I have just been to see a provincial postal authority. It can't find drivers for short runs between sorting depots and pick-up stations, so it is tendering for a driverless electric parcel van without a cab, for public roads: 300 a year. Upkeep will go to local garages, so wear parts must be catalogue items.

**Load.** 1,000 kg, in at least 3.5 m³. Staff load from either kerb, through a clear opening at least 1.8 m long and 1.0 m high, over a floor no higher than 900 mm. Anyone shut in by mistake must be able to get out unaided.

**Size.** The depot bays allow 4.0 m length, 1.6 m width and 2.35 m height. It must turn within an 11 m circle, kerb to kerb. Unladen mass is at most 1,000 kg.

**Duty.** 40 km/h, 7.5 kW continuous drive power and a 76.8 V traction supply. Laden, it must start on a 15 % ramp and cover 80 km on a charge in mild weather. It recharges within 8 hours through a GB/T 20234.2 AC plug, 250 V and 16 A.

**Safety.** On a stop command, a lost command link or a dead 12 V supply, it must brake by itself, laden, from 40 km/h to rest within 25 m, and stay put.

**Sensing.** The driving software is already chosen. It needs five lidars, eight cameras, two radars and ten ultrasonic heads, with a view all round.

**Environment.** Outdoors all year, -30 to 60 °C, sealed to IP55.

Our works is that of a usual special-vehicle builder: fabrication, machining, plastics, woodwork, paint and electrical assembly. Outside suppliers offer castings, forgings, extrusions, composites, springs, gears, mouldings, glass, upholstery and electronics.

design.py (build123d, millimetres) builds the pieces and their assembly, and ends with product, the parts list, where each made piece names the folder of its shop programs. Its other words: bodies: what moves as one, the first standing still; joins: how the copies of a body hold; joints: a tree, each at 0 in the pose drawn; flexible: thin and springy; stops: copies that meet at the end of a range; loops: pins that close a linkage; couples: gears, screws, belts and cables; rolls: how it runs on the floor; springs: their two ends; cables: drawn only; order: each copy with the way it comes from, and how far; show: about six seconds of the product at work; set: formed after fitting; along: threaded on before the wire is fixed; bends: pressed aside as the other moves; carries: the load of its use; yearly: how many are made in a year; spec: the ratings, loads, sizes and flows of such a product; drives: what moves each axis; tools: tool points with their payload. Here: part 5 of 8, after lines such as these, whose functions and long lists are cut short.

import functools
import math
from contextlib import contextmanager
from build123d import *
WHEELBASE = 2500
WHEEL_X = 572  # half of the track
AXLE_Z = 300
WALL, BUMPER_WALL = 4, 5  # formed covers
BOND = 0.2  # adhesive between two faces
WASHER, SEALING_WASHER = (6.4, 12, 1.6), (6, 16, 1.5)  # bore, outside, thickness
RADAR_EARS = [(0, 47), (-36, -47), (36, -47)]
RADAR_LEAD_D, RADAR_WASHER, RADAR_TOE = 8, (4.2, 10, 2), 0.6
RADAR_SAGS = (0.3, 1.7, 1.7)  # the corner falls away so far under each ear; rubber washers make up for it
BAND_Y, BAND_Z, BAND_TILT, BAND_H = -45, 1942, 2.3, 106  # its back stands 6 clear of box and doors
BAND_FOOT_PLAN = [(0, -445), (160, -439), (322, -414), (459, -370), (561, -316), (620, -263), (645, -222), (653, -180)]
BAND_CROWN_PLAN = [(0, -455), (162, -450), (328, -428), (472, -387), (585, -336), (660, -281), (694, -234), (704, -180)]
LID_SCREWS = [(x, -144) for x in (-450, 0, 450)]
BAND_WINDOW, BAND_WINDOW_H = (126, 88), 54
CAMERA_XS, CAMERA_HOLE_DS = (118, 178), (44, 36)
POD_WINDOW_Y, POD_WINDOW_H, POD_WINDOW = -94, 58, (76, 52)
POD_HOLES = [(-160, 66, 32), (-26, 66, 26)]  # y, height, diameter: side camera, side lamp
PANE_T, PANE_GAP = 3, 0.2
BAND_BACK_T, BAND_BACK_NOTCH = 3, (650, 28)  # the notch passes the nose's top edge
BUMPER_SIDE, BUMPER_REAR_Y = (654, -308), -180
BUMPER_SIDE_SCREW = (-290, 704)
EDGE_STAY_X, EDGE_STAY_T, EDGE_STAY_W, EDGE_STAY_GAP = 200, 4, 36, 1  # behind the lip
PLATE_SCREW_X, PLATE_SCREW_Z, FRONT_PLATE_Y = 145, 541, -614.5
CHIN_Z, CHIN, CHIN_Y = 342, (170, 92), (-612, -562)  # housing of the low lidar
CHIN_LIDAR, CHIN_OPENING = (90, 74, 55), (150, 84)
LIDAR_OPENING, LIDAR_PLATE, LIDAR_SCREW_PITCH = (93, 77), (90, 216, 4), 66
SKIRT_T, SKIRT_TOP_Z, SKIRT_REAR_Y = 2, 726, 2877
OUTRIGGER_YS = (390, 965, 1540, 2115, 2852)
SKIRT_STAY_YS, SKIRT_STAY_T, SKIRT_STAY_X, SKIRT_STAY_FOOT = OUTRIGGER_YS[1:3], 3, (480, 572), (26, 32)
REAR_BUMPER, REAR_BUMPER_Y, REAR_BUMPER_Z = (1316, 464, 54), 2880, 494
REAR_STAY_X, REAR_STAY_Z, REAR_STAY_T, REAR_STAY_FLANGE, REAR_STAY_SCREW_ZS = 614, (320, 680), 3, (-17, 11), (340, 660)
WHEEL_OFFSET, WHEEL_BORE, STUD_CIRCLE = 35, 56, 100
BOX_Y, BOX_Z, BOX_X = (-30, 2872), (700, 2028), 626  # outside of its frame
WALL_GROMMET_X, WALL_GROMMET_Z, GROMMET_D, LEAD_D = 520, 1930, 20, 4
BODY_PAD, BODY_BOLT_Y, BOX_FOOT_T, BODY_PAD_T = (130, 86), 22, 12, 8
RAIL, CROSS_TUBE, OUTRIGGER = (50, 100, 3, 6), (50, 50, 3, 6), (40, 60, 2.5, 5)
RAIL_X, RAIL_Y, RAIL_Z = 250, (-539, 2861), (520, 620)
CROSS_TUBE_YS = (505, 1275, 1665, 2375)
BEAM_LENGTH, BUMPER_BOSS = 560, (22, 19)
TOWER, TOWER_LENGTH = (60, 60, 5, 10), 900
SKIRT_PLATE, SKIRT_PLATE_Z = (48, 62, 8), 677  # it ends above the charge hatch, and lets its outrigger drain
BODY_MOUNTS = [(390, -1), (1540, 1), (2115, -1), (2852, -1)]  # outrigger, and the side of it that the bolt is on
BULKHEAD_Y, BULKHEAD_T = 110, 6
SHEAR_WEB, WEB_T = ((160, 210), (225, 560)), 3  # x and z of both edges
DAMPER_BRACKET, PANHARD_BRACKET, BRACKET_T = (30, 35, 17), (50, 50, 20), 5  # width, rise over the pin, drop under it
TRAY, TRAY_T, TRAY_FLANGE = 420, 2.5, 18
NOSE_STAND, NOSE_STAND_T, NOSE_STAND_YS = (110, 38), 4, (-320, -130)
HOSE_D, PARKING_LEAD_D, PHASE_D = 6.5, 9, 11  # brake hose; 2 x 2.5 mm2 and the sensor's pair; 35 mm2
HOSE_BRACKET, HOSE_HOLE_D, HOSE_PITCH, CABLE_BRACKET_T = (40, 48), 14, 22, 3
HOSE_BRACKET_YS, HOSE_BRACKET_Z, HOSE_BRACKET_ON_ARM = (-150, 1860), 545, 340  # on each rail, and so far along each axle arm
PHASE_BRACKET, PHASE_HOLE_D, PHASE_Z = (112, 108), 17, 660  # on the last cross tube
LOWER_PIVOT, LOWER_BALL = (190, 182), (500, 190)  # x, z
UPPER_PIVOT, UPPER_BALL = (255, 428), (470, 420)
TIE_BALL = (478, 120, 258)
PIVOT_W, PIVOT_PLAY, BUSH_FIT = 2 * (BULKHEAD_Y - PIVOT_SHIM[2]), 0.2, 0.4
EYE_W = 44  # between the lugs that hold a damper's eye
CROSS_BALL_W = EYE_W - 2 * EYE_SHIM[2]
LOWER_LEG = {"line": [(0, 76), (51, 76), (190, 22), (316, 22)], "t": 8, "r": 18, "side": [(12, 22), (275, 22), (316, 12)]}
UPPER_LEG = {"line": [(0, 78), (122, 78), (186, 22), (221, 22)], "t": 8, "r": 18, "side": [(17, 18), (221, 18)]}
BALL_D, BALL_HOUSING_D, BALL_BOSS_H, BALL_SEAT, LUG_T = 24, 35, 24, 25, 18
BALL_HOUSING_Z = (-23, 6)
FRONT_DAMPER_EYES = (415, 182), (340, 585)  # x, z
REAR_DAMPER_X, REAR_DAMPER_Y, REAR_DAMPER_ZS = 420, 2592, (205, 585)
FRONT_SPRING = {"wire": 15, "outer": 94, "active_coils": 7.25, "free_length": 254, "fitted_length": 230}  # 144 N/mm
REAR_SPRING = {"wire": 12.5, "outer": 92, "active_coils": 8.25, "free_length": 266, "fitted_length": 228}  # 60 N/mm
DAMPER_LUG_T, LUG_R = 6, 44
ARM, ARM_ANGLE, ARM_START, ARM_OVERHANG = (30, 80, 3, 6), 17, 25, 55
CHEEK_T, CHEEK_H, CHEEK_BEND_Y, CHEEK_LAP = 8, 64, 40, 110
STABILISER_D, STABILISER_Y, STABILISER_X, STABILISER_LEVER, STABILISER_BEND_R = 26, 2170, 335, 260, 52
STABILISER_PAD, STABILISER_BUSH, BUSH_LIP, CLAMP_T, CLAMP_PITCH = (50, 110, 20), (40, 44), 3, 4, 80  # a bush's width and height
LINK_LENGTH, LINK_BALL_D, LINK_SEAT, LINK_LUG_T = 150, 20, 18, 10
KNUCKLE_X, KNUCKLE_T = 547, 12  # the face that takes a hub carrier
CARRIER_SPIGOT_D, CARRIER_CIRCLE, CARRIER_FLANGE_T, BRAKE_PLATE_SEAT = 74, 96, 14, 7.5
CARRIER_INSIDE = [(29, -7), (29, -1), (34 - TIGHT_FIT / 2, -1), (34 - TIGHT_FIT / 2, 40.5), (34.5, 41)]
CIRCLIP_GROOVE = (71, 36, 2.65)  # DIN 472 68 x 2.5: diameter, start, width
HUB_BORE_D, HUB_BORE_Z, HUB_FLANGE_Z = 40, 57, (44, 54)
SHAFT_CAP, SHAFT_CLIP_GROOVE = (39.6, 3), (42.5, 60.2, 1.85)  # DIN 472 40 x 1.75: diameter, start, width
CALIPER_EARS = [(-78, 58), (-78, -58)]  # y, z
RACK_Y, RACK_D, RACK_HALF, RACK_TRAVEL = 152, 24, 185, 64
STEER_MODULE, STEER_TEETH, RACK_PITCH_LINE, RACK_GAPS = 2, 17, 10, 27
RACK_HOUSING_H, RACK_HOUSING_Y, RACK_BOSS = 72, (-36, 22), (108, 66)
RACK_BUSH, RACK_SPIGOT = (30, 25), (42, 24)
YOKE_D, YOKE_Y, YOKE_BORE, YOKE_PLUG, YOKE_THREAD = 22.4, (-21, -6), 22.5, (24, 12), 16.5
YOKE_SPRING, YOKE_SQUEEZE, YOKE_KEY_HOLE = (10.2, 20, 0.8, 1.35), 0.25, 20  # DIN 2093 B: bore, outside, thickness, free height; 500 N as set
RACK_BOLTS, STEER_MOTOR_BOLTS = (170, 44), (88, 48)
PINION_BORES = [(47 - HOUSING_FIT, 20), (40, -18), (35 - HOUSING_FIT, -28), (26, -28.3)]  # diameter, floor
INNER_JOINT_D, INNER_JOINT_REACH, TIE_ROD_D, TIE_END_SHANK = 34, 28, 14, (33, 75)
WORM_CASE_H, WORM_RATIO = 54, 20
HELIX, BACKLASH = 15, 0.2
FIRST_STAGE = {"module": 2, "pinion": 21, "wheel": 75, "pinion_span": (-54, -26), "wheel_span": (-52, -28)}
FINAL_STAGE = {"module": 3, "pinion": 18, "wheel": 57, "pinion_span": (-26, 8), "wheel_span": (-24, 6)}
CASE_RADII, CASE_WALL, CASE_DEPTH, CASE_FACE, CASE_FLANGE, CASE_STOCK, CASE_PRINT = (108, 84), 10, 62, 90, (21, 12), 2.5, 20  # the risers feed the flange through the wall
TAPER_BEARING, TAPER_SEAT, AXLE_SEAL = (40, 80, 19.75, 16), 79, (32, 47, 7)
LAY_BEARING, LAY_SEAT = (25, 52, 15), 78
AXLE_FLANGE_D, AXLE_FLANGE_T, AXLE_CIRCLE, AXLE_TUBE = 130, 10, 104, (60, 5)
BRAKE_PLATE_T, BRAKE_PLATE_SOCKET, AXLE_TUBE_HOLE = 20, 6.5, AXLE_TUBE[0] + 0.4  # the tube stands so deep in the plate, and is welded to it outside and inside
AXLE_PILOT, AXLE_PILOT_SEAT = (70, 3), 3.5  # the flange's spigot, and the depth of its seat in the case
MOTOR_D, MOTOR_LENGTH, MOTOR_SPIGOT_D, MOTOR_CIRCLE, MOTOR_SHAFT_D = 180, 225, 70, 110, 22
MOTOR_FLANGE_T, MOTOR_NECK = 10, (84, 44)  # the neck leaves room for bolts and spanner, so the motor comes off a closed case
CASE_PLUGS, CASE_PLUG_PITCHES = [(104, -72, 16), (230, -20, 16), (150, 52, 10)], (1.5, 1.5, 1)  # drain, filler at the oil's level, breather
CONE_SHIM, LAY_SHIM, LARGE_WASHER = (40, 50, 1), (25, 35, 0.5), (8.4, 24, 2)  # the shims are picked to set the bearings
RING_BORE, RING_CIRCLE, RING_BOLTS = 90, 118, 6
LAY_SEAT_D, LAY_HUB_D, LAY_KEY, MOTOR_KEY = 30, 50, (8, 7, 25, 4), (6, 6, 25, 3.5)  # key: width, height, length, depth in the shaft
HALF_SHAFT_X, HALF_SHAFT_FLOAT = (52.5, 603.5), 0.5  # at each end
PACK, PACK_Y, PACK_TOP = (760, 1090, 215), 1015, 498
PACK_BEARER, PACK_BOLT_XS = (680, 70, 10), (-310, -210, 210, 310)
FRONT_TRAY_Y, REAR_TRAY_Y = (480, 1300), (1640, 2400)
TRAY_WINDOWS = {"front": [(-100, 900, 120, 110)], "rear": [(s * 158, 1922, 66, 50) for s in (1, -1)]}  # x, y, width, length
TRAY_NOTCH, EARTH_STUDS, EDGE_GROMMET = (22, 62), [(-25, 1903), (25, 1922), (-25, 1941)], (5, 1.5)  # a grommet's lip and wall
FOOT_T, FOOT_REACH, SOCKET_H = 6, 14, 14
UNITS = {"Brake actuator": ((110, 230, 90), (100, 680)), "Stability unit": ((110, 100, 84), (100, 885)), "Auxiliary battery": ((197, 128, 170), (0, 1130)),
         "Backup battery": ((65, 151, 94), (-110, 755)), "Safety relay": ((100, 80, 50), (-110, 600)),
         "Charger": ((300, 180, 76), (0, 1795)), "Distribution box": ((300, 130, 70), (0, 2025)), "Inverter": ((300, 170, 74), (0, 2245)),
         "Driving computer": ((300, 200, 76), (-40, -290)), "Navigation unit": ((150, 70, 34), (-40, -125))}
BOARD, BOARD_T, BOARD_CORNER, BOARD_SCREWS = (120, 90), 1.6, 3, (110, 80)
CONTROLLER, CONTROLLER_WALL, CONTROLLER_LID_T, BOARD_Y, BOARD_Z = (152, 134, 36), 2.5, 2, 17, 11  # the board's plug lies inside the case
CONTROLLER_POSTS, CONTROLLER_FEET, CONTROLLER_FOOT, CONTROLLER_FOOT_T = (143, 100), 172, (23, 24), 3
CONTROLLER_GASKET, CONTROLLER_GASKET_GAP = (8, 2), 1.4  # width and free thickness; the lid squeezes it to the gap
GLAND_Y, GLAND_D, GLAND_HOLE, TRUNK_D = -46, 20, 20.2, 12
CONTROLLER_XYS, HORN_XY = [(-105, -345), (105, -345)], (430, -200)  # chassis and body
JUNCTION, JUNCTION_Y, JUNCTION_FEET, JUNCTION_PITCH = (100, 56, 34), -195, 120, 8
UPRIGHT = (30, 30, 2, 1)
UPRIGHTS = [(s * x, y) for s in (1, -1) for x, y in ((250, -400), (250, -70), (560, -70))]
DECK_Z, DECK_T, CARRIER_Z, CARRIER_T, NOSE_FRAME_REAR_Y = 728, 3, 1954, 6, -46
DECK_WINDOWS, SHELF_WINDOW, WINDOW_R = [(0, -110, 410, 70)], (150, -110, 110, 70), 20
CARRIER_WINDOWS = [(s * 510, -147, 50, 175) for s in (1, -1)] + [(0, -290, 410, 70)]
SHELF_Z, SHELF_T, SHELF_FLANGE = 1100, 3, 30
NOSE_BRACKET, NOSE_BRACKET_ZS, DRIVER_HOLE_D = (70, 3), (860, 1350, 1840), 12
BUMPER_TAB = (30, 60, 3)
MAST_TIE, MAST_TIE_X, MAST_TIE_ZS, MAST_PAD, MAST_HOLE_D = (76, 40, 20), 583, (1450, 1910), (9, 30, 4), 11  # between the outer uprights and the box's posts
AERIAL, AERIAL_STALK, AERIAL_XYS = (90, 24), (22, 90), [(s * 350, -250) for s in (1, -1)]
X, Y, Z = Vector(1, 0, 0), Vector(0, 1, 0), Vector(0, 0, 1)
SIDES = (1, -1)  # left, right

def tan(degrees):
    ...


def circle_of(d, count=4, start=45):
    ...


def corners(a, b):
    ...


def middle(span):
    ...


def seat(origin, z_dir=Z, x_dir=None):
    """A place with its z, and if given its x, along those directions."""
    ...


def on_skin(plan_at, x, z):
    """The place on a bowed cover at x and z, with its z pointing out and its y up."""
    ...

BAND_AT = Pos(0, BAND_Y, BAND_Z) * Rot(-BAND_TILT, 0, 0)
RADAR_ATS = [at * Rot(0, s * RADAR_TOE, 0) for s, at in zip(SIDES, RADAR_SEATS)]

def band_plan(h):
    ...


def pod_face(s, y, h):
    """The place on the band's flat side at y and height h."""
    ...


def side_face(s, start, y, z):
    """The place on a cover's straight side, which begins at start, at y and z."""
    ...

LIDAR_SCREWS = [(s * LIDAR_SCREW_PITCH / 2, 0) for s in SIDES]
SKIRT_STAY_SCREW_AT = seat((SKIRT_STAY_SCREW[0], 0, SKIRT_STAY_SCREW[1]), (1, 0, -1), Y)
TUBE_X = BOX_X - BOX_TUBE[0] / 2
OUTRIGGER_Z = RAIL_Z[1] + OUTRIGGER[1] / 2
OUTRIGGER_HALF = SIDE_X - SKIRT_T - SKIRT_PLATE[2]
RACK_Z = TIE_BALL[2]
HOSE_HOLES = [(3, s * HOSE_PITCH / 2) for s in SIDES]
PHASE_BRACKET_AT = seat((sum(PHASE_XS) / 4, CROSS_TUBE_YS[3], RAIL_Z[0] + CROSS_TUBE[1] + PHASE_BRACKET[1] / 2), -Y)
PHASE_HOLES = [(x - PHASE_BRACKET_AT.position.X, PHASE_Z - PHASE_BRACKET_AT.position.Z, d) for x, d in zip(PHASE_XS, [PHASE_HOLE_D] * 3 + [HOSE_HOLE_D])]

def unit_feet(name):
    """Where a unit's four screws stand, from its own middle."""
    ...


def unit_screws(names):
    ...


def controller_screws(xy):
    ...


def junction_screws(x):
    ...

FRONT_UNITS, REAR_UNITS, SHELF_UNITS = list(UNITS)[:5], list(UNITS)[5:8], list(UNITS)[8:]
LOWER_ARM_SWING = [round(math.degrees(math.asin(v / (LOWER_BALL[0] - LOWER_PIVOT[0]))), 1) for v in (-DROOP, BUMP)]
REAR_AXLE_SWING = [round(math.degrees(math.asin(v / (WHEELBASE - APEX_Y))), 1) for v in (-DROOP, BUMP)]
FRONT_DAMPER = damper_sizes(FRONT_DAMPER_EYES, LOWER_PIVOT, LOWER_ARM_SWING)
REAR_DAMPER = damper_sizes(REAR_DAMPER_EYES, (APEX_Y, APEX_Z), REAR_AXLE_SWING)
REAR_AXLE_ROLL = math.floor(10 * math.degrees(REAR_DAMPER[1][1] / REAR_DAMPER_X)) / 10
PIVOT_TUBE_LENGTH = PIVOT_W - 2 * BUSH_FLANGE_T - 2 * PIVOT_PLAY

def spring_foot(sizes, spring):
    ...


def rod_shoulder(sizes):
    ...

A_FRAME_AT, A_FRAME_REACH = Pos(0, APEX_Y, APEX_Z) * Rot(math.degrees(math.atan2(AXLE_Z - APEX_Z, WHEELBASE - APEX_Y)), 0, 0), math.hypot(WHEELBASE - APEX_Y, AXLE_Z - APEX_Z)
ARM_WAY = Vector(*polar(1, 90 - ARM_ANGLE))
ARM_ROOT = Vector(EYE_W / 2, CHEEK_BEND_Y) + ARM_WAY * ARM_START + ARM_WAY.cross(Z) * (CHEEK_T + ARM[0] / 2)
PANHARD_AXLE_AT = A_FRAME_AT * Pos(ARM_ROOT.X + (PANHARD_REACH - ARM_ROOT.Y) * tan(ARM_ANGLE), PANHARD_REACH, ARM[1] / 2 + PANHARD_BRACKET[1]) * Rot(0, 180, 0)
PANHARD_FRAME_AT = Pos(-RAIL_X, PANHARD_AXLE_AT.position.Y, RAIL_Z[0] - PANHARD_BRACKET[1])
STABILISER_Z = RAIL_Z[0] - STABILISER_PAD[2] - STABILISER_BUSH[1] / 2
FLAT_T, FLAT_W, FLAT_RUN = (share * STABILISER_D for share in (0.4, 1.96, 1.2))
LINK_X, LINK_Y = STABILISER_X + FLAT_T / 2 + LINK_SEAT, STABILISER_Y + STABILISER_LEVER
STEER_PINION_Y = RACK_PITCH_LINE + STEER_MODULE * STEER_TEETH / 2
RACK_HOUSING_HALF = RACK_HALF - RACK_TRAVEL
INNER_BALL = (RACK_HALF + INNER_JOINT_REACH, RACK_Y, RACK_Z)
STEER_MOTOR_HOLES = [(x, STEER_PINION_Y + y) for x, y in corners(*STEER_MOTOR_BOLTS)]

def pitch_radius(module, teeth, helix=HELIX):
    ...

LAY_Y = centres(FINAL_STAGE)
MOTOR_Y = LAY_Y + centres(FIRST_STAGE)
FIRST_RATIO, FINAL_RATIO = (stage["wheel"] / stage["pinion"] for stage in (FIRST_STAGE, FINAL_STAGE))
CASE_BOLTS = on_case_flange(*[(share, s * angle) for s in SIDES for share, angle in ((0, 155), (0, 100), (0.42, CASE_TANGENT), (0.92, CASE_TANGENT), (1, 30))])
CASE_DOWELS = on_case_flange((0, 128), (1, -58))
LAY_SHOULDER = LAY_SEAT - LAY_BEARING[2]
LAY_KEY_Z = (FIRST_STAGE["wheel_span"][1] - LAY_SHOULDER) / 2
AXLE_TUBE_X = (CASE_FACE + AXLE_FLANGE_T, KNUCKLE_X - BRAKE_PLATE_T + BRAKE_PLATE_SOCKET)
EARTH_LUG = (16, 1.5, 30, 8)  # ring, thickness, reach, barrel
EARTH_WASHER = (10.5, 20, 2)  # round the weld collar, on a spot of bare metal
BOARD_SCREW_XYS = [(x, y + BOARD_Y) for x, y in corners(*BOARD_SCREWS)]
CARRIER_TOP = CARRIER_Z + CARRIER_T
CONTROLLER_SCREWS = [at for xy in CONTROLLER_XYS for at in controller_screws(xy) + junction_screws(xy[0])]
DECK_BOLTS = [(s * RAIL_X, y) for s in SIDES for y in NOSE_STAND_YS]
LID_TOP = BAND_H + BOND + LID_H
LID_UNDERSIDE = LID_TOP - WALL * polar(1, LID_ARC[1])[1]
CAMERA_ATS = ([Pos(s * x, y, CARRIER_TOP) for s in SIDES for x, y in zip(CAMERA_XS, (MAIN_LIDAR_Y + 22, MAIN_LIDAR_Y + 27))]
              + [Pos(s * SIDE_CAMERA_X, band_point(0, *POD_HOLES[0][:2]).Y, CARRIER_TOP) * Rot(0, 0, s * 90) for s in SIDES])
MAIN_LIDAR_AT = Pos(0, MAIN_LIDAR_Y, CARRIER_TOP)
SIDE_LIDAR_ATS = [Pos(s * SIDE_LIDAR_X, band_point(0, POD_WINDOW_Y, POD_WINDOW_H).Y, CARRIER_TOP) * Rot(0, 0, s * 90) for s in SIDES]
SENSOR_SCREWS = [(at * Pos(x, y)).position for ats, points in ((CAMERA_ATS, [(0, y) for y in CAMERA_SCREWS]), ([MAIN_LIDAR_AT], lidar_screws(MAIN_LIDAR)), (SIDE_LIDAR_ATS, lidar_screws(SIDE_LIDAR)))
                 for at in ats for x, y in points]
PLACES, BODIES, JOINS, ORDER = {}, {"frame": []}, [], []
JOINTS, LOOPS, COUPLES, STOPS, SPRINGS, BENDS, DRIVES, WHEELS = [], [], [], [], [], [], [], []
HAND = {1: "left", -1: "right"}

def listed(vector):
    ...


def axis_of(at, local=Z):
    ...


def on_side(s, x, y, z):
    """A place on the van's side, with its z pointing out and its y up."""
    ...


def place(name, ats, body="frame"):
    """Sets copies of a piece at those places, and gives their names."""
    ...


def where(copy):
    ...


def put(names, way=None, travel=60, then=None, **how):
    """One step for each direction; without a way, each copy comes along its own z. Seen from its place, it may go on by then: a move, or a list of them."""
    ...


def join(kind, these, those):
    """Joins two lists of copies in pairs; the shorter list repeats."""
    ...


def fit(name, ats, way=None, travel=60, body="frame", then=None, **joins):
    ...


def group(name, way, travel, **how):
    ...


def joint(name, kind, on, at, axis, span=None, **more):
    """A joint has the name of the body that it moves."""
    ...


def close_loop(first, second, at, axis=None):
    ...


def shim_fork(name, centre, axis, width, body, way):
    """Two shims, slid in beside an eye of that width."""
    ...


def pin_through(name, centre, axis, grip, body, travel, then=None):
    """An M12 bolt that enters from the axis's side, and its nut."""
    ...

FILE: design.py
# ---------------------------------------------------------------- frame
def lay_frame():
    rails = fit("Frame rail", [seat((s * RAIL_X, RAIL_Y[0], middle(RAIL_Z)), Y) for s in SIDES], Z, 200)
    tubes = fit("Cross tube", [seat((RAIL[0] / 2 - RAIL_X, y, RAIL_Z[0] + CROSS_TUBE[1] / 2), X) for y in CROSS_TUBE_YS], Z, 200)
    beam_ys = [end + way * CROSS_TUBE[0] / 2 for end, way in zip(RAIL_Y, (-1, 1))]
    beams = fit("Bumper beam", [seat((-BEAM_LENGTH / 2, y, PLATE_SCREW_Z), X) for y in beam_ys], Z, 200)
    fit("Bumper boss", [seat((s * PLATE_SCREW_X, y + way * CROSS_TUBE[0] / 2, PLATE_SCREW_Z), Y * way) for s in SIDES for y, way in zip(beam_ys, (-1, 1))], weld=beams)
    outriggers = fit("Outrigger", [seat((-OUTRIGGER_HALF, y, OUTRIGGER_Z), X) for y in OUTRIGGER_YS], Z)
    towers = fit("Damper tower", [seat((-TOWER_LENGTH / 2, y, OUTRIGGER_Z), X) for y in (0, REAR_DAMPER_Y)], Z)
    bearers = fit("Pack bearer", [Pos(0, y, RAIL_Z[0] - PACK_BEARER[2]) for y in PACK_BEARER_YS], -Z)
    bulkheads = fit("Bulkhead", [seat((0, y, 0), -Y) for y in (-BULKHEAD_Y, BULKHEAD_Y + BULKHEAD_T)], -Z, 120)
    for rail in rails:
        join("weld", tubes + beams + outriggers + towers + bearers + bulkheads, [rail])
    fit("Skirt plate", [on_side(s, OUTRIGGER_HALF, y, SKIRT_PLATE_Z) for s in SIDES for y in OUTRIGGER_YS], weld=outriggers)
    fit("Body pad", BODY_PAD_ATS, weld=[outriggers[OUTRIGGER_YS.index(y)] for y, _ in BODY_MOUNTS])
    (x, z), rear_z = FRONT_DAMPER_EYES[1], REAR_DAMPER_ZS[1]
    fit("Damper bracket", [at for s in SIDES for at in (Pos(s * x, 0, z), seat((s * REAR_DAMPER_X, REAR_DAMPER_Y, rear_z), Z, Y))], -Z, weld=towers)
    (x0, z0), (x1, z1) = SHEAR_WEB
    for s in SIDES:
        join("weld", fit("Shear web", seat((s * (x0 + x1) / 2, 0, (z0 + z1) / 2), (s * (z0 - z1), 0, x1 - x0), Y), -Z, 450), bulkheads)
    fit("Apex hanger", seat(A_FRAME_AT.position, X), -Z, 120, weld=tubes[2:3])
    fit("Panhard bracket", PANHARD_FRAME_AT, -Z, weld=rails[1:])
    fit("Stabiliser pad", [Pos(s * RAIL_X, STABILISER_Y, RAIL_Z[0] - STABILISER_PAD[2]) for s in SIDES], -Z, weld=rails)
    fit("Nose stand", [Pos(s * RAIL_X, y, DECK_Z) for y in NOSE_STAND_YS for s in SIDES], weld=rails)
    fit("Lidar plate", [at * Pos(0, PLATE_SCREW_Z - CHIN_Z - (CROSS_TUBE[1] + LIDAR_PLATE[1]) / 2, -CHIN_LIDAR[2] - LIDAR_PLATE[2]) for at in FLASH_LIDAR_ATS], -Z, weld=beams)
    fit("Edge stay", [seat((s * EDGE_STAY_X - EDGE_STAY_T / 2, 0, 0), X) for s in SIDES], -Z, weld=beams[:1])
    for s in SIDES:
        for y in SKIRT_STAY_YS:
            with group(f"{HAND[s]} skirt stay {SKIRT_STAY_YS.index(y) + 1}", -Y * s, 60):
                stay = fit("Skirt stay", skirt_stay_at(s, y), weld=[outriggers[OUTRIGGER_YS.index(y)]])
                fit("Clinch nut", skirt_stay_at(s, y) * SKIRT_STAY_SCREW_AT * seat((0, 0, -SKIRT_T - SKIRT_STAY_T), -Z), travel=15, press=stay)
        with group(f"{HAND[s]} rear bumper stay", Y, 60):
            at = seat((s * REAR_STAY_X, REAR_BUMPER_Y + REAR_BUMPER[2] - WALL, middle(REAR_STAY_Z)), Y, X * s)
            stay = fit("Rear bumper stay", at, weld=outriggers[-1:])
            fit("Clinch nut", [at * seat((0, z - middle(REAR_STAY_Z), -REAR_STAY_T), -Z) for z in REAR_STAY_SCREW_ZS], travel=15, press=stay)
    hangers = [(fit("Hose bracket", hose_bracket_at(s, y), X * s, weld=[rail]), d) for s, rail in zip(SIDES, rails) for y, d in zip(HOSE_BRACKET_YS, (LEAD_D, PARKING_LEAD_D))]
    upright = fit("Phase bracket", PHASE_BRACKET_AT, Z, weld=tubes[3:])
    for name, span, units, under in (("Front tray", FRONT_TRAY_Y, FRONT_UNITS, tubes[:2]), ("Rear tray", REAR_TRAY_Y, REAR_UNITS, tubes[2:])):
        with group(name.lower(), -Z, 400):
            sheet = fit(name, Pos(0, middle(span), RAIL_Z[0]), weld=under)
            clinch(sheet, unit_screws(units), RAIL_Z[0] - TRAY_T)
    fit("Earth stud", [Pos(x, y, RAIL_Z[0]) for x, y in EARTH_STUDS], weld=sheet)
    edge("Tray grommet", sheet, TRAY_WINDOWS["rear"], RAIL_Z[0] - TRAY_T)
    for bracket, lead_d in hangers:
        lay_hose_grommets(bracket, lead_d)
    for x, y, d in PHASE_HOLES:
        fit("Phase grommet" if d == PHASE_HOLE_D else "Hose grommet", PHASE_BRACKET_AT * Pos(x, y, CABLE_BRACKET_T), travel=20, snap=upright)


def hose_bracket_at(s, y):
    return seat((s * (RAIL_X + (RAIL[0] + HOSE_BRACKET[0]) / 2), y, HOSE_BRACKET_Z), Z, X * s)


def arm_bracket_at(s):
    out = ARM_WAY.cross(Z)
    return A_FRAME_AT * Rot(0, 90 - 90 * s, 0) * seat(ARM_ROOT + ARM_WAY * HOSE_BRACKET_ON_ARM + out * (ARM[0] + HOSE_BRACKET[0]) / 2, ARM_WAY, out)


def hose_holes(at):
    """The places of a bracket's grommets: the hose's is the lower one, or else the rearward one."""
    return sorted([at * Pos(x, y, CABLE_BRACKET_T) for x, y in HOSE_HOLES], key=lambda hole: hole.position.Z - hole.position.Y / 2)


def lay_hose_grommets(bracket, lead_d, body="frame"):
    for name, at in zip(("Hose grommet", "Sensor lead grommet" if lead_d == LEAD_D else "Parking lead grommet"), hose_holes(where(bracket[0]))):
        fit(name, at, travel=20, body=body, snap=bracket)


def skirt_stay_at(s, y):
    return Pos(0, y, 0) * Rot(0, 0, 90 - 90 * s)


def clinch(sheet, points, underside):
    fit("Clinch nut", [seat((x, y, underside), -Z) for x, y in points], travel=15, press=sheet)


def edge(name, sheet, windows, underside):
    fit(name, [Pos(x, y, underside) for x, y, *_ in windows], travel=20, snap=sheet)


FLASH_LIDAR_ATS = [seat((0, y, CHIN_Z), Y * way, -X * way) for y, way in ((CHIN_Y[0] - 1, -1), (REAR_BUMPER_Y + REAR_BUMPER[2] + 2, 1))]
PACK_BEARER_YS = [PACK_Y + s * (PACK[1] + PACK_BEARER[1]) / 2 for s in SIDES]
BODY_PAD_ATS = [Pos(s * (BOX_X - BODY_PAD[0] / 2), y + way * (BODY_PAD[1] - OUTRIGGER[0]) / 2, OUTRIGGER_Z + OUTRIGGER[1] / 2) * Rot(0, 0, 90 - 90 * way) for s in SIDES for y, way in BODY_MOUNTS]


# ---------------------------------------------------------------- steering
def bearing(name, at, outer_body, inner_body, way, travel=60):
    outer, inner = place(f"{name} outer ring", at, outer_body), place(f"{name} inner ring", at, inner_body)
    put(outer + inner, way, travel)
    return outer, inner

def lay_steering():
    gear, top = Pos(0, RACK_Y, RACK_Z), RACK_HOUSING_H / 2
    shaft = gear * seat((0, STEER_PINION_Y, 0), Z, -Y)
    with group("steering gear", Y, 400):
        housing = fit("Rack housing", gear)
        fit("Rack bush", [gear * seat((s * (RACK_HOUSING_HALF - RACK_BUSH[1]), 0, 0), X * s, Y) for s in SIDES], press=housing)
        lower, _ = bearing("Pinion lower bearing", shaft * Pos(0, 0, PINION_BORES[2][1]), "frame", "steering", Z, 90)
        rack = fit("Steering rack", gear * seat((0, 0, 0), X), X, 2 * RACK_HALF, "rack")
        pinion = fit("Steering pinion", shaft, Z, 90, "steering")
        upper, _ = bearing("Pinion upper bearing", shaft * Pos(0, 0, PINION_BORES[0][1]), "frame", "steering", Z)
        join("press", lower + upper, housing)
        join("press", ["Pinion lower bearing inner ring-1", "Pinion upper bearing inner ring-1"], pinion)
        fit("Rack yoke", gear * seat((0, 0, 0), Y), -Y)
        fit("Yoke spring", gear * seat((0, YOKE_Y[0], 0), -Y))
        fit("Yoke plug", gear * seat((0, YOKE_Y[0] - YOKE_SPRING[3] + YOKE_SQUEEZE, 0), -Y))
        for s in SIDES:
            link, knuckle = f"{HAND[s]} tie rod", f"{HAND[s]} knuckle"
            inner, outer = (Vector(s * x, y, z) for x, y, z in (INNER_BALL, TIE_BALL))
            bellows = fit("Rack bellows", seat(inner, X * s), travel=130, clamp=housing)
            socket = place("Inner joint housing", seat(inner, X * s), "rack")
            link_rod = place("Tie rod", seat(inner, outer - inner), link)
            put(socket + link_rod, X * s)
            BENDS.append(bellows + link_rod)
            fit("Tie rod nut", seat(outer + (inner - outer).normalized() * TIE_END_SHANK[1], inner - outer), outer - inner, body=link)
            put(place("Tie rod end", seat(outer, -Z, inner - outer), link) + place("Tie rod end stud", seat(outer, -Z), knuckle), outer - inner)
            STOPS.append({"joint": "rack", "at": -s * RACK_TRAVEL, "between": socket + housing})
    fit("Rack bolt", [gear * seat((x, RACK_HOUSING_Y[1], z), Y) for x, z in corners(*RACK_BOLTS)], travel=90)
    fit("Small lock nut", [gear * seat((x, RACK_HOUSING_Y[0] - BULKHEAD_T, z), -Y) for x, z in corners(*RACK_BOLTS)], travel=20)
    motor = place("Steering motor", gear * Pos(0, STEER_PINION_Y, top)) + place("Steering motor output", shaft * Pos(0, 0, top), "steering")
    put(motor, Z, 400)
    fit("Steering screw", [gear * Pos(x, y, top + WORM_CASE_H) for x, y in STEER_MOTOR_HOLES], travel=400)
    radius = pitch_radius(STEER_MODULE, STEER_TEETH, 0)
    lock = math.floor(math.degrees(RACK_TRAVEL / radius))
    joint("steering", "hinge", "frame", shaft.position, Z, [-lock, lock])
    joint("rack", "slide", "frame", gear.position, X, [-RACK_TRAVEL, RACK_TRAVEL])
    COUPLES.append({"follows": "rack", "drive": "steering", "ratio": round(math.radians(radius), 5), "between": rack + pinion})
    DRIVES.append({"joint": "steering", "by": motor, "rated": 51, "peak": 94, "speed": 185})


# ---------------------------------------------------------------- suspension
def lay_wishbone(s, level, pivot, ball, stud_way, arrives):
    body, turn = f"{HAND[s]} {level} wishbone", Rot(0, 0, 90 - 90 * s)
    centre, socket = Vector(s * pivot[0], 0, pivot[1]), seat((s * ball[0], 0, ball[1]), stud_way)
    with group(body, arrives, 300):
        barrel = fit("Wishbone tube", seat(centre - Y * PIVOT_TUBE_LENGTH / 2, Y), body=body)
        legs = fit(f"{level.title()} wishbone leg", [Pos(centre) * turn * Rot(a, 0, 0) for a in (0, 180)], X * s, body=body, weld=barrel)
        if level == "lower":
            fit("Lower wishbone web", Pos(centre) * turn * Pos(0, 0, -LOWER_LEG["side"][0][1] - WEB_T), -Z, body=body, weld=legs)
        else:
            web = fit("Upper wishbone web", Pos(centre) * turn * Pos(0, 0, UPPER_LEG["side"][0][1]), Z, body=body, weld=legs)
            join("weld", web, barrel)
        boss = fit("Ball joint boss", socket * Pos(0, 0, BALL_HOUSING_Z[0]), body=body, weld=legs)
        housing = place("Ball joint housing", socket, body)
        put(housing + place("Ball stud", socket, f"{HAND[s]} knuckle"), -stud_way, 100)
        join("press", housing, boss)
        fit("Ball joint circlip", socket * Pos(0, 0, BALL_HOUSING_Z[0] + BALL_BOSS_H), travel=80, body=body, snap=housing)
        fit("Pivot bush", [seat(centre + Y * k * PIVOT_TUBE_LENGTH / 2, Y * k) for k in SIDES], body=body, press=barrel)
        fit("Wishbone sleeve", seat(centre - Y * PIVOT_W / 2, Y), travel=PIVOT_W + 20)
    shim_fork("Pivot shim", centre, Y, PIVOT_W, "frame", arrives)
    pin_through("Pivot bolt", centre, -Y, 2 * (BULKHEAD_Y + BULKHEAD_T), "frame", 270)
    return body


def hub_bolt(carrier_body):
    """The bolt for hub carrier and caliper, and the thickness that it passes."""
    return ("Brake plate bolt", BRAKE_PLATE_T) if carrier_body == "rear axle" else ("Chassis bolt", KNUCKLE_T)


def lay_hub(at, carrier_body, wheel_body):
    """Hub, bearing and carrier, bolted to the face at that place."""
    out, shoulder, (bolt, grip) = axis_of(at), CARRIER_INSIDE[1][1], hub_bolt(carrier_body)
    with group(f"{wheel_body} hub unit", out, 60):
        carrier = fit("Hub carrier", at, body=carrier_body)
        outer, inner = bearing("Wheel bearing", at * Pos(0, 0, shoulder), carrier_body, wheel_body, out)
        fit("Bearing circlip", at * Pos(0, 0, CIRCLIP_GROOVE[1]), body=carrier_body, snap=carrier)
        with group(f"{wheel_body} hub", out, 90):
            hub = fit("Hub", at, body=wheel_body, press=inner)
            fit("Wheel stud", [at * Pos(x, y, HUB_FLANGE_Z[0]) for x, y in circle_of(STUD_CIRCLE)], -out, 70, wheel_body, press=hub)
        fit("Hub nut", at * seat((0, 0, shoulder), -Z), body=wheel_body)
        join("press", outer, carrier)
    for x, y in circle_of(CARRIER_CIRCLE):
        sideways = axis_of(at, Vector(x, y, 0)) * 4 if carrier_body == "rear axle" else None
        fit(bolt, at * seat((x, y, -grip), -Z), travel=grip + 17 if sideways else 120, body=carrier_body, then=sideways)
    return hub


def lay_brake(at, name, carrier_body, wheel_body):
    fit("Brake disc", at, travel=80, body=wheel_body)
    fit(name, at, -Y, 90, carrier_body)
    bolt, grip = hub_bolt(carrier_body)
    fit(bolt, [at * seat((x, y, -grip), -Z) for x, y in CALIPER_EARS], travel=grip + 17, body=carrier_body)


def lay_spring_unit(s, end, at, sizes, spring, on, way):
    """A coil-over damper, from its lower eye; its pins lie along its own y. The rear ones have balls in their eyes, since their axle rolls."""
    body, piston, ball = f"{HAND[s]} {end} damper", f"{HAND[s]} {end} damper rod", end == "rear"
    (length, stroke), foot = sizes, spring_foot(sizes, spring)
    up, pin, top = axis_of(at), axis_of(at, Y), foot + spring["fitted_length"]
    with group(body, way, 500):
        damper = place(f"{end.title()} damper body", at, body) + place(f"{end.title()} damper rod", at, piston)
        put(damper + (place("Lower damper ball", at, on) if ball else []), up)
        fit("Bump rubber", at * Pos(0, 0, rod_shoulder(sizes)), travel=100, body=piston, press=damper[1:])
        coil = fit(f"{end.title()} spring", at * Pos(0, 0, foot), travel=320, body=body)
        fit("Spring cap", at * Pos(0, 0, top), body=piston)
        put(place(f"{end.title()} damper eye", at * Pos(0, 0, length), piston) + (place("Upper damper ball", at * Pos(0, 0, length)) if ball else []), up)
    joint(body, *(("ball", on, at.position, up, [-12, 12]) if ball else ("hinge", on, at.position, pin, [-15, 15])))
    joint(piston, "slide", body, at.position, up, [round(v, 2) for v in stroke])
    close_loop(piston, "frame", at.position + up * length, None if ball else pin)
    SPRINGS.append({"copy": coil[0], "from": [body, listed(at.position + up * foot)], "to": [piston, listed(at.position + up * top)]})
    return damper


def hub_face(s, y):
    return seat((s * KNUCKLE_X, y, AXLE_Z), X * s)


def lay_front_corner(s):
    side = HAND[s]
    knuckle, wheel, lower, link = f"{side} knuckle", f"{side} front wheel", f"{side} lower wishbone", f"{side} tie rod"
    low, high = (Vector(s * x, 0, z) for x, z in FRONT_DAMPER_EYES)
    top_ball, low_ball, tie_ball = Vector(s * UPPER_BALL[0], 0, UPPER_BALL[1]), Vector(s * LOWER_BALL[0], 0, LOWER_BALL[1]), Vector(s * TIE_BALL[0], *TIE_BALL[1:])
    joint(lower, "hinge", "frame", (s * LOWER_PIVOT[0], 0, LOWER_PIVOT[1]), -Y * s, LOWER_ARM_SWING)
    upper = lay_wishbone(s, "upper", UPPER_PIVOT, UPPER_BALL, -Z, X * s)
    with group(knuckle, -Z, 300):
        casting = fit(f"{side.title()} knuckle", Pos(s * KNUCKLE_X, 0, AXLE_Z), body=knuckle)
        lay_hub(hub_face(s, 0), knuckle, wheel)
        lay_brake(hub_face(s, 0), "Front caliper", knuckle, wheel)
    fit("Ball stud nut", [seat(ball - Z * (BALL_SEAT + LUG_T), -Z) for ball in (top_ball, tie_ball)], travel=20, body=knuckle)
    damper = lay_spring_unit(s, "front", seat(low, high - low, X * s), FRONT_DAMPER, FRONT_SPRING, lower, low - high)
    pin_through("Damper bolt", high, -Y, EYE_W + 2 * BRACKET_T, "frame", 90)
    lay_wishbone(s, "lower", LOWER_PIVOT, LOWER_BALL, Z, -Z)
    join("press", [name for name in BODIES[knuckle] if name.startswith(("Ball stud-", "Tie rod end stud-"))], casting)  # their nuts draw the tapers tight
    fit("Ball stud nut", Pos(low_ball + Z * (BALL_SEAT + LUG_T)), travel=20, body=knuckle)
    pin_through("Damper bolt", low, -Y, EYE_W + 2 * LOWER_LEG["t"], lower, 90)
    joint(knuckle, "ball", lower, low_ball, Z, {"tilt": [-18, 18], "lean": [-18, 18], "turn": [-40, 40]})
    joint(upper, "hinge", "frame", (s * UPPER_PIVOT[0], 0, UPPER_PIVOT[1]), -Y * s, [-10, 21])
    joint(link, "ball", "rack", (s * INNER_BALL[0], *INNER_BALL[1:]), X * s, [-20, 20])
    joint(wheel, "hinge", knuckle, (s * WHEEL_X, 0, AXLE_Z), X)
    close_loop(upper, knuckle, top_ball)
    close_loop(link, knuckle, tie_ball)
    STOPS.extend({"joint": lower, "at": end, "between": damper} for end in LOWER_ARM_SWING)
    WHEELS.append((s, 0, wheel))


# ---------------------------------------------------------------- rear axle
def meshing(stage, pinion_angle, helix):
    """The angle at which a wheel's teeth lie between those of its pinion."""
    offset = stage["wheel_span"][0] - stage["pinion_span"][0]
    angle = pinion_angle + math.degrees(offset * tan(helix) / pitch_radius(stage["module"], stage["pinion"]))
    return (180 - (angle - 180) * stage["pinion"]) % 360 / stage["wheel"]


def helix_lead(stage):
    return round(2 * math.pi * pitch_radius(stage["module"], stage["wheel"]) / tan(HELIX), 1)


def key_at(shaft, shaft_d, key, z):
    return shaft * seat((shaft_d / 2 - key[3], 0, z), X, Z)


AXLE_AT = seat((0, WHEELBASE, AXLE_Z), X)
MOTOR_AT = AXLE_AT * Pos(MOTOR_Y, 0, -CASE_FACE)


def lay_gear_case():
    axle, lay_angle = "rear axle", meshing(FIRST_STAGE, 0, HELIX)
    rotor_at, lay_at = AXLE_AT * Pos(MOTOR_Y, 0), AXLE_AT * Pos(LAY_Y, 0) * Rot(0, 0, lay_angle)
    ring_at = AXLE_AT * Rot(0, 0, meshing(FINAL_STAGE, lay_angle, -HELIX))
    case = fit("Gear case", seat(AXLE_AT.position, -X), body=axle)
    backs = {s: seat(AXLE_AT.position + X * s * TAPER_SEAT, -X * s) for s in SIDES}
    fit("Taper bearing cup", backs[-1], travel=120, body=axle, press=case)
    with group("drive motor", -X, 90):
        motor = place("Drive motor stator", MOTOR_AT, axle) + place("Drive motor rotor", MOTOR_AT, "rotor")
        put(motor, -X)
        fit("Motor key", key_at(rotor_at, MOTOR_SHAFT_D, MOTOR_KEY, middle(FIRST_STAGE["pinion_span"])), body="rotor")
        pinion = fit("Motor pinion", rotor_at, body="rotor")  # it slides on over its key, and the bolt clamps it to the shoulder: no force passes the motor's bearings
        face = rotor_at * Pos(0, 0, FIRST_STAGE["pinion_span"][1])
        fit("Pinion washer", face, body="rotor")
        fit("Small bolt", face * Pos(0, 0, LARGE_WASHER[2]), body="rotor")
    for x, y in circle_of(MOTOR_CIRCLE):
        fit("Chassis bolt", MOTOR_AT * seat((x, y, -MOTOR_FLANGE_T), -Z), travel=26, body=axle, then=axis_of(MOTOR_AT, Vector(x, y, 0)) * 2)
    with group("layshaft", X, 100, lead=-helix_lead(FIRST_STAGE), at=listed(lay_at.position)):
        shaft = fit("Layshaft", lay_at, body="layshaft")
        fit("Layshaft key", key_at(lay_at, LAY_SEAT_D, LAY_KEY, LAY_KEY_Z), body="layshaft")
        wheel = fit("Layshaft wheel", lay_at, -X, 80, "layshaft", press=shaft)
        fit("Layshaft spacer", lay_at * Pos(0, 0, -LAY_SHOULDER), -X, body="layshaft")
        near = bearing("Layshaft bearing", lay_at * Pos(0, 0, -LAY_SEAT), axle, "layshaft", -X)
    with group("differential", X, 120, lead=helix_lead(FINAL_STAGE), at=listed(AXLE_AT.position)):
        carrier = place("Differential case", ring_at, "differential")
        sides = [name for s in SIDES for name in place("Side gear", seat(AXLE_AT.position, X * s), f"{HAND[s]} rear wheel")]
        put(carrier + sides, X)
        crown = fit("Ring gear", ring_at, -X, 120, "differential")
        fit("Chassis bolt", [ring_at * Pos(x, y, FINAL_STAGE["wheel_span"][1] + 10) for x, y in circle_of(RING_CIRCLE, RING_BOLTS, 0)], travel=100, body="differential")
        for s in SIDES:
            fit("Cone shim", backs[s] * Pos(0, 0, TAPER_BEARING[2]), X * s, body="differential")
            fit("Taper bearing cone", backs[s], X * s, body="differential", press=carrier)
    fit("Layshaft shim", lay_at * Pos(0, 0, LAY_SHOULDER - LAY_SHIM[2]), body="layshaft")
    far = bearing("Layshaft bearing", lay_at * Pos(0, 0, LAY_SHOULDER), axle, "layshaft", X)
    fit("Case dowel", [AXLE_AT * Pos(x, y, -10) for x, y in CASE_DOWELS], body=axle, press=case)
    with group("gear case cover", X, 120):
        cover = fit("Gear case cover", AXLE_AT, body=axle)
        fit("Taper bearing cup", backs[1], travel=120, body=axle, press=cover)
    join("press", far[0] + near[0], cover + case)  # 0.6 litre of oil, and the sealant on the joint and under the motor, are not drawn
    join("press", far[1] + near[1], shaft)
    fit("Case bolt", [AXLE_AT * Pos(x, y, CASE_FLANGE[1]) for x, y in CASE_BOLTS], travel=100, body=axle)
    fit("Axle seal", [seat(AXLE_AT.position + X * s * (CASE_FACE - AXLE_PILOT_SEAT - AXLE_SEAL[2]), X * s) for s in SIDES], body=axle, press=cover + case)
    for name, (x, y, _) in zip(("Oil plug", "Oil plug", "Breather"), CASE_PLUGS):
        fit(name, AXLE_AT * Pos(x, y, CASE_DEPTH + CASE_WALL), body=axle)
    for name, at in (("differential", AXLE_AT), ("layshaft", lay_at), ("rotor", rotor_at), ("left rear wheel", AXLE_AT), ("right rear wheel", AXLE_AT)):
        joint(name, "hinge", axle, at.position, X)
    COUPLES.extend([{"follows": "differential", "drive": "left rear wheel", "ratio": 1, "between": carrier + sides[:1], "unit": True},
                    {"follows": "right rear wheel", "drive": "differential", "ratio": 1, "between": sides[1:] + carrier, "unit": True},
                    {"follows": "layshaft", "drive": "differential", "ratio": -FINAL_RATIO, "between": shaft + crown},
                    {"follows": "rotor", "drive": "layshaft", "ratio": -FIRST_RATIO, "between": pinion + wheel}])
    # The torques are those of both rear wheels together, and the brake is the parking motors on their calipers
    # At 11.3 to 1 the peak starts the laden van on a 20 % ramp. The rated torque holds to 18 km/h; beyond that the motor gives its 7.5 kW.
    DRIVES.append({"joint": "left rear wheel", "by": motor, "rated": 450, "peak": 1180, "speed": 2120, "brake": True})


def lay_axle_side(s):
    axle, wheel, out, hand = "rear axle", f"{HAND[s]} rear wheel", X * s, A_FRAME_AT * Rot(0, 90 - 90 * s, 0)
    with group(f"{HAND[s]} axle tube", out, 60):
        barrel = fit("Axle tube", seat((s * AXLE_TUBE_X[0], WHEELBASE, AXLE_Z), out), body=axle)
        arm = fit("Axle arm", hand * seat(ARM_ROOT, ARM_WAY, -X), -out, 260, axle, weld=barrel)
        fit("Arm cheek", hand, -out, body=axle, weld=arm)
        if s > 0:
            fit("Panhard bracket", PANHARD_AXLE_AT, Z, body=axle, weld=arm)
        hanger = fit("Hose bracket", arm_bracket_at(s), out, body=axle, weld=arm)
        fit("Link lug", seat((s * (LINK_X - LINK_SEAT - LINK_LUG_T / 2) - LINK_LUG_T / 2, WHEELBASE, AXLE_Z), X), out, 260, axle, weld=barrel)
        fit("Damper lug", [seat((s * REAR_DAMPER_X + x, WHEELBASE, AXLE_Z), X) for x in (EYE_W / 2, -EYE_W / 2 - DAMPER_LUG_T)], out, 260, axle, weld=barrel)
        fit("Axle flange", seat((s * CASE_FACE, WHEELBASE, AXLE_Z), out), -out, body=axle, weld=barrel)
        fit("Brake plate", hub_face(s, WHEELBASE) * Pos(0, 0, -BRAKE_PLATE_T), body=axle, weld=barrel)
        lay_hose_grommets(hanger, PARKING_LEAD_D, axle)
        hub = lay_hub(hub_face(s, WHEELBASE), axle, wheel)
        lay_brake(hub_face(s, WHEELBASE), "Rear caliper", axle, wheel)
    for y, z in circle_of(AXLE_CIRCLE):
        fit("Chassis bolt", seat((s * AXLE_TUBE_X[0], WHEELBASE + y, AXLE_Z + z), out), travel=40, body=axle, then=Vector(0, y, 2 * z) * 3)
    fit("Half shaft", seat((s * HALF_SHAFT_X[0], WHEELBASE, AXLE_Z), out), travel=620, body=wheel)
    fit("Shaft cap", hub_face(s, WHEELBASE) * Pos(0, 0, HUB_BORE_Z), body=wheel)
    fit("Shaft circlip", hub_face(s, WHEELBASE) * Pos(0, 0, SHAFT_CLIP_GROOVE[1]), body=wheel, snap=hub)
    WHEELS.append((s, WHEELBASE, wheel))


def cross_axis_joint(at, eye, eye_body, ball_at, ball_body):
    """The housing is pressed into an eye, and a bolt clamps the ball between two cheeks."""
    housing = place("Cross-axis housing", at, eye_body)
    put(housing + place("Cross-axis ball", ball_at, ball_body), axis_of(at, Y))
    join("press", housing, eye)


def lay_panhard_rod():
    link, start, end = "panhard rod", PANHARD_FRAME_AT.position, PANHARD_AXLE_AT.position
    with group(link, -Z, 400):
        bar = fit("Panhard rod", seat(start, Y, end - start), body=link)
        for at, body in ((PANHARD_FRAME_AT, "frame"), (PANHARD_AXLE_AT, "rear axle")):
            cross_axis_joint(Pos(at.position), bar, link, at, body)
    shim_fork("Eye shim", start, Y, CROSS_BALL_W, "frame", -Z)
    pin_through("Damper bolt", start, -Y, EYE_W + 2 * BRACKET_T, "frame", 90)
    joint(link, "ball", "frame", start, end - start, [-12, 12])
    close_loop(link, "rear axle", end)


def lay_stabiliser():
    ends, pivot = {1: "stabiliser", -1: "stabiliser twist"}, Vector(0, STABILISER_Y, STABILISER_Z)
    seats = [Pos(pivot + X * s * RAIL_X) for s in SIDES]
    with group("stabiliser", -Z, 500):
        bar = fit("Stabiliser bar", Pos(pivot), body=ends[1])
        fit("Upper bush half", seats, Z)
        fit("Lower bush half", seats, -Z)
        fit("Stabiliser clamp", seats, -Z)
    fit("Short bolt", [at * seat((0, k * CLAMP_PITCH / 2, STABILISER_BUSH[1] / 2 - CLAMP_T), -Z) for at in seats for k in SIDES], travel=50)
    joint(ends[1], "hinge", "frame", pivot, X, [-9, 16])
    joint(ends[-1], "hinge", ends[1], pivot, X, [-14, 14], flexes=bar[0])


def lay_stabiliser_links():
    for s, lever in ((1, "stabiliser"), (-1, "stabiliser twist")):
        link, top = f"{HAND[s]} stabiliser link", Vector(s * LINK_X, LINK_Y, STABILISER_Z)
        studs = [(top, lever), (top - Z * LINK_LENGTH, "rear axle")]
        put(place("Stabiliser link", seat(top, -X * s, -Z), link) + [name for point, body in studs for name in place("Link stud", seat(point, -X * s), body)], X * s, 40, -Y * 80)
        for (point, body), t in zip(studs, (FLAT_T, LINK_LUG_T)):
            fit("Link nut", seat(point - X * s * (LINK_SEAT + t), -X * s), travel=18, body=body)
        joint(link, "ball", lever, top, -Z, [-20, 20])
        close_loop(link, "rear axle", studs[1][0])


def lay_rear_axle():
    apex = A_FRAME_AT.position
    swing = [-v for v in REAR_AXLE_SWING[::-1]]
    joint("rear axle", "ball", "frame", apex, Z, {"tilt": [-REAR_AXLE_ROLL, REAR_AXLE_ROLL], "lean": swing, "turn": [-1, 1]})  # roll, wheel travel, and what the Panhard rod leaves
    cross_axis_joint(seat(apex, Z, Y), ["Apex hanger-1"], "frame", seat(apex, Z, Y), "rear axle")
    lay_panhard_rod()
    lay_stabiliser()
    with group("rear axle", axis_of(A_FRAME_AT, -Z), 400):
        lay_gear_case()
        for s in SIDES:
            lay_axle_side(s)
    shim_fork("Eye shim", apex, X, CROSS_BALL_W, "rear axle", -Z)
    shim_fork("Eye shim", PANHARD_AXLE_AT.position, axis_of(A_FRAME_AT, Y), CROSS_BALL_W, "rear axle", axis_of(A_FRAME_AT))
    pin_through("Damper bolt", apex, X, EYE_W + 2 * CHEEK_T, "rear axle", 90)
    pin_through("Damper bolt", PANHARD_AXLE_AT.position, axis_of(A_FRAME_AT, Y), EYE_W + 2 * BRACKET_T, "rear axle", 90)
    lay_stabiliser_links()
    for s in SIDES:
        low, high = (Vector(s * REAR_DAMPER_X, REAR_DAMPER_Y, z) for z in REAR_DAMPER_ZS)
        damper = lay_spring_unit(s, "rear", seat(low, Z, Y), REAR_DAMPER, REAR_SPRING, "rear axle", Y)
        for centre, body in ((high, "frame"), (low, "rear axle")):
            shim_fork("Eye shim", centre, X, CROSS_BALL_W, body, Y)
        pin_through("Damper bolt", high, X * s, EYE_W + 2 * BRACKET_T, "frame", 90, Y * 500)
        pin_through("Damper bolt", low, -X * s, EYE_W + 2 * DAMPER_LUG_T, "rear axle", 90, -Z * 150)
    STOPS.extend({"joint": "rear axle.lean", "at": end, "between": damper} for end in swing)


# ---------------------------------------------------------------- power and control
def unit_at(name):
    return Pos(*UNITS[name][1], SHELF_Z if name in SHELF_UNITS else RAIL_Z[0])


def lay_units(names, way, travel):
    for name in names:
        fit(name, unit_at(name), way, travel)
    fit("Unit screw", [unit_at(name) * Pos(x, y, FOOT_T) for name in names for x, y in unit_feet(name)], travel=250)


def lay_controller(name, at, way, travel):
    lid = at * Pos(0, 0, CONTROLLER[2] + CONTROLLER_GASKET_GAP)
    with group(name, way, travel):
        fit("Controller case", at)
        fit("Controller board", at * Pos(0, BOARD_Y, BOARD_Z))
        fit("Controller screw", [at * Pos(x, y, BOARD_Z + BOARD_T) for x, y in BOARD_SCREW_XYS])
        fit("Controller gasket", at * Pos(0, 0, CONTROLLER[2]))
        with group(f"{name} lid", Z, 60):
            fit("Controller lid", lid)
            fit("Cable gland", lid * Pos(0, GLAND_Y, CONTROLLER_LID_T))
            fit("Gland nut", lid * seat((0, GLAND_Y, 0), -Z))
        fit("Controller screw", [lid * Pos(x, y, CONTROLLER_LID_T) for x, y in corners(*CONTROLLER_POSTS)])
    feet = [at * Pos(x, y, CONTROLLER_FOOT_T) for x, y in controller_screws((0, 0))]
    fit("Washer", feet, travel=25)
    fit("Unit screw", [foot * Pos(0, 0, WASHER[2]) for foot in feet], travel=25)
    fit("Harness junction", junction_at(at))
    fit("Unit screw", [Pos(x, y, DECK_Z + DECK_T + FOOT_T) for x, y in junction_screws(at.position.X)], travel=25)


def junction_at(controller):
    return Pos(controller.position.X, JUNCTION_Y, DECK_Z + DECK_T)


CHASSIS_CONTROLLER_AT, BODY_CONTROLLER_AT = (Pos(x, y, DECK_Z + DECK_T) * Rot(0, 0, 180) for x, y in CONTROLLER_XYS)
# The mains' earth has the first stud to itself. Then: inverter and pack; box and 12 V minus.
EARTH_LUG_ATS = [[Pos(x, y, RAIL_Z[0] + EARTH_WASHER[2] + k * EARTH_LUG[1]) * Rot(0, 0, 180 * k) for k in range(count)] for (x, y), count in zip(EARTH_STUDS, (1, 2, 2))]


def lay_power():
    fit("Earth washer", [Pos(x, y, RAIL_Z[0]) for x, y in EARTH_STUDS], travel=20)
    for lugs in EARTH_LUG_ATS:
        for at in lugs:
            fit("Earth lug", at, travel=20)
        fit("Small lock nut", lugs[-1] * Pos(0, 0, EARTH_LUG[1]), travel=20)
    lay_units(FRONT_UNITS + REAR_UNITS, Z, 250)
    fit("Traction battery", Pos(0, PACK_Y, PACK_TOP), -Z, 400)
    fit("Short bolt", [seat((x, y, RAIL_Z[0] - PACK_BEARER[2] - 10), -Z) for y in PACK_BEARER_YS for x in PACK_BOLT_XS], travel=260)
    fit("Flash lidar", FLASH_LIDAR_ATS)
    fit("Sensor screw", [at * seat((x, y, -CHIN_LIDAR[2] - LIDAR_PLATE[2]), -Z) for at in FLASH_LIDAR_ATS for x, y in LIDAR_SCREWS], travel=30)


# ---------------------------------------------------------------- nose
BUMPER_SCREW_ATS = [side_face(s, BUMPER_SIDE, *BUMPER_SIDE_SCREW) for s in SIDES]

def lay_nose_frame():
    top = DECK_Z + DECK_T
    deck = fit("Nose deck", Pos(0, 0, DECK_Z))
    clinch(deck, CONTROLLER_SCREWS, DECK_Z)
    tabs = fit("Bumper tab", [at * Pos(0, 0, -BUMPER_WALL) for at in BUMPER_SCREW_ATS], -Z, weld=deck)
    fit("Small clinch nut", [at * seat((0, 0, -BUMPER_WALL - BUMPER_TAB[2]), -Z) for at in BUMPER_SCREW_ATS], travel=15, press=tabs)
    inner = fit("Nose upright", [Pos(x, y, top) for x, y in UPRIGHTS if abs(x) == RAIL_X], weld=deck)
    outer = fit("Nose side upright", [Pos(x, y, top) for x, y in UPRIGHTS if abs(x) > RAIL_X], weld=deck)
    rear = UPRIGHTS[2][1] + UPRIGHT[1] / 2
    ties = fit("Mast tie", [seat((s * MAST_TIE_X, rear, z), Y, X * s) for z in MAST_TIE_ZS for s in SIDES], weld=outer)
    fit("Mast pad", [seat((s * TUBE_X, rear + MAST_TIE[2], z), Y) for z in MAST_TIE_ZS for s in SIDES], glue=ties)
    with group("computer shelf", -Y, 400):
        shelf = fit("Computer shelf", Pos(0, 0, SHELF_Z), weld=inner)
        clinch(shelf, unit_screws(SHELF_UNITS), SHELF_Z - SHELF_T)
    carrier = fit("Sensor carrier", Pos(0, 0, CARRIER_Z), weld=inner + outer)
    fit("Lid post", [BAND_AT * Pos(x, y, LID_UNDERSIDE) for x, y in LID_SCREWS], weld=carrier)
    fit("Band back", BAND_AT * seat((0, BAND_BACK_T + BOND, 0), -Y), Y, weld=carrier)
    edge("Deck grommet", deck, DECK_WINDOWS, DECK_Z)
    edge("Shelf grommet", shelf, [SHELF_WINDOW], SHELF_Z - SHELF_T)
    edge("Carrier side grommet", carrier, CARRIER_WINDOWS[:2], CARRIER_Z)
    edge("Carrier middle grommet", carrier, CARRIER_WINDOWS[2:], CARRIER_Z)
    lay_controller("chassis controller", CHASSIS_CONTROLLER_AT, -Y, 400)
    lay_controller("body controller", BODY_CONTROLLER_AT, -Y, 400)
    lay_units(SHELF_UNITS[::-1], -Y, 420)
    fit("Horn", Pos(*HORN_XY, top))
    fit("Small lock nut", seat((*HORN_XY, DECK_Z), -Z))
    fit("Aerial", [Pos(x, y, CARRIER_TOP) for x, y in AERIAL_XYS])
    fit("Small lock nut", [seat((x, y, CARRIER_Z), -Z) for x, y in AERIAL_XYS])
    for name, ats in (("Camera", CAMERA_ATS), ("Main lidar", MAIN_LIDAR_AT), ("Side lidar", SIDE_LIDAR_ATS)):
        fit(name, ats, travel=120)
    fit("Sensor screw", [Pos(p + Z * 4) for p in SENSOR_SCREWS], travel=120)


def lay_nose():
    with group("nose frame", Z, 100):
        lay_nose_frame()
    fit("Small bolt", [Pos(x, y, DECK_Z + DECK_T) for x, y in DECK_BOLTS], travel=30)
    fit("Small lock nut", [seat((x, y, DECK_Z - NOSE_STAND_T), -Z) for x, y in DECK_BOLTS], travel=20)
    x, y = UPRIGHTS[2]
    holes = [seat((s * x, y - UPRIGHT[1] / 2, z), Z * s, X * s) for s in SIDES for z in NOSE_BRACKET_ZS]
    with group("nose shell", -Y, 600):
        shell = fit("Nose shell", Pos())
        fit("Nose vent", Pos(), -Y, glue=shell)
        brackets = fit("Nose bracket", holes, Y, 100, glue=shell)
        fit("Clinch nut", [at * seat((0, -NOSE_BRACKET[1], 0), -Y) for at in holes], travel=15, press=brackets)
        ears = [(at * Pos(x, y), sag) for at in RADAR_ATS for (x, y), sag in zip(RADAR_EARS, RADAR_SAGS)]
        fit("Radar washer", [at * Pos(0, 0, -RADAR_WASHER[2]) for at, sag in ears if sag > 1])
        fit("Corner radar", RADAR_ATS)
        fit("Radar screw", [at * Pos(0, 0, 4) for at, _ in ears])
        inside = [at * seat((0, 0, 0.2 - sag - WALL), -Z) for at, sag in ears]
        fit("Radar washer", inside)
        fit("Radar nut", [at * Pos(0, 0, RADAR_WASHER[2] - 0.2) for at in inside])
    fit("Nose screw", [at * seat((0, UPRIGHT[2], 0), Y) for at in holes])
    forward = axis_of(BAND_AT, -Y)
    with group("sensor band", forward, 600):
        band = fit("Sensor band", BAND_AT)
        fit("Band lid", BAND_AT * Pos(0, 0, BAND_H + BOND), glue=band)
        fit("Band bead", BAND_AT, forward, 500, glue=band)
        (_, foot), (_, crown) = BAND_FOOT_PLAN[0], BAND_CROWN_PLAN[0]
        face = seat((0, foot + (crown - foot) * BAND_WINDOW_H / BAND_H, BAND_WINDOW_H), (0, -BAND_H, crown - foot))
        fit("Band window", BAND_AT * face * Pos(0, 0, -WALL), forward, glue=band)
        for s in SIDES:
            for turn in (0, 180):
                fit("Pod window", BAND_AT * pod_face(s, POD_WINDOW_Y, POD_WINDOW_H) * Pos(0, 0, -PANE_T - 0.5) * Rot(0, 0, turn), glue=band)
        fit("Side lamp", [BAND_AT * pod_face(s, *POD_HOLES[1][:2]) for s in SIDES], glue=band)
        holes = [on_skin(band_plan, s * x, BAND_WINDOW_H) for s in SIDES for x in CAMERA_XS] + [pod_face(s, *POD_HOLES[0][:2]) for s in SIDES]
        fit("Camera pane", [BAND_AT * at * seat((0, 0, -WALL - BOND), -Z) for at in holes], travel=20, glue=band)
        for s in SIDES:
            fit(f"{HAND[s].title()} grille membrane", BAND_AT, -forward, 100, glue=band)
    # The screws draw the band against a bead of sealant on its back, which is not drawn
    fit("Sealing washer", [BAND_AT * Pos(x, y, LID_TOP) for x, y in LID_SCREWS])
    fit("Plate screw", [BAND_AT * Pos(x, y, LID_TOP + SEALING_WASHER[2] - 0.2) for x, y in LID_SCREWS])
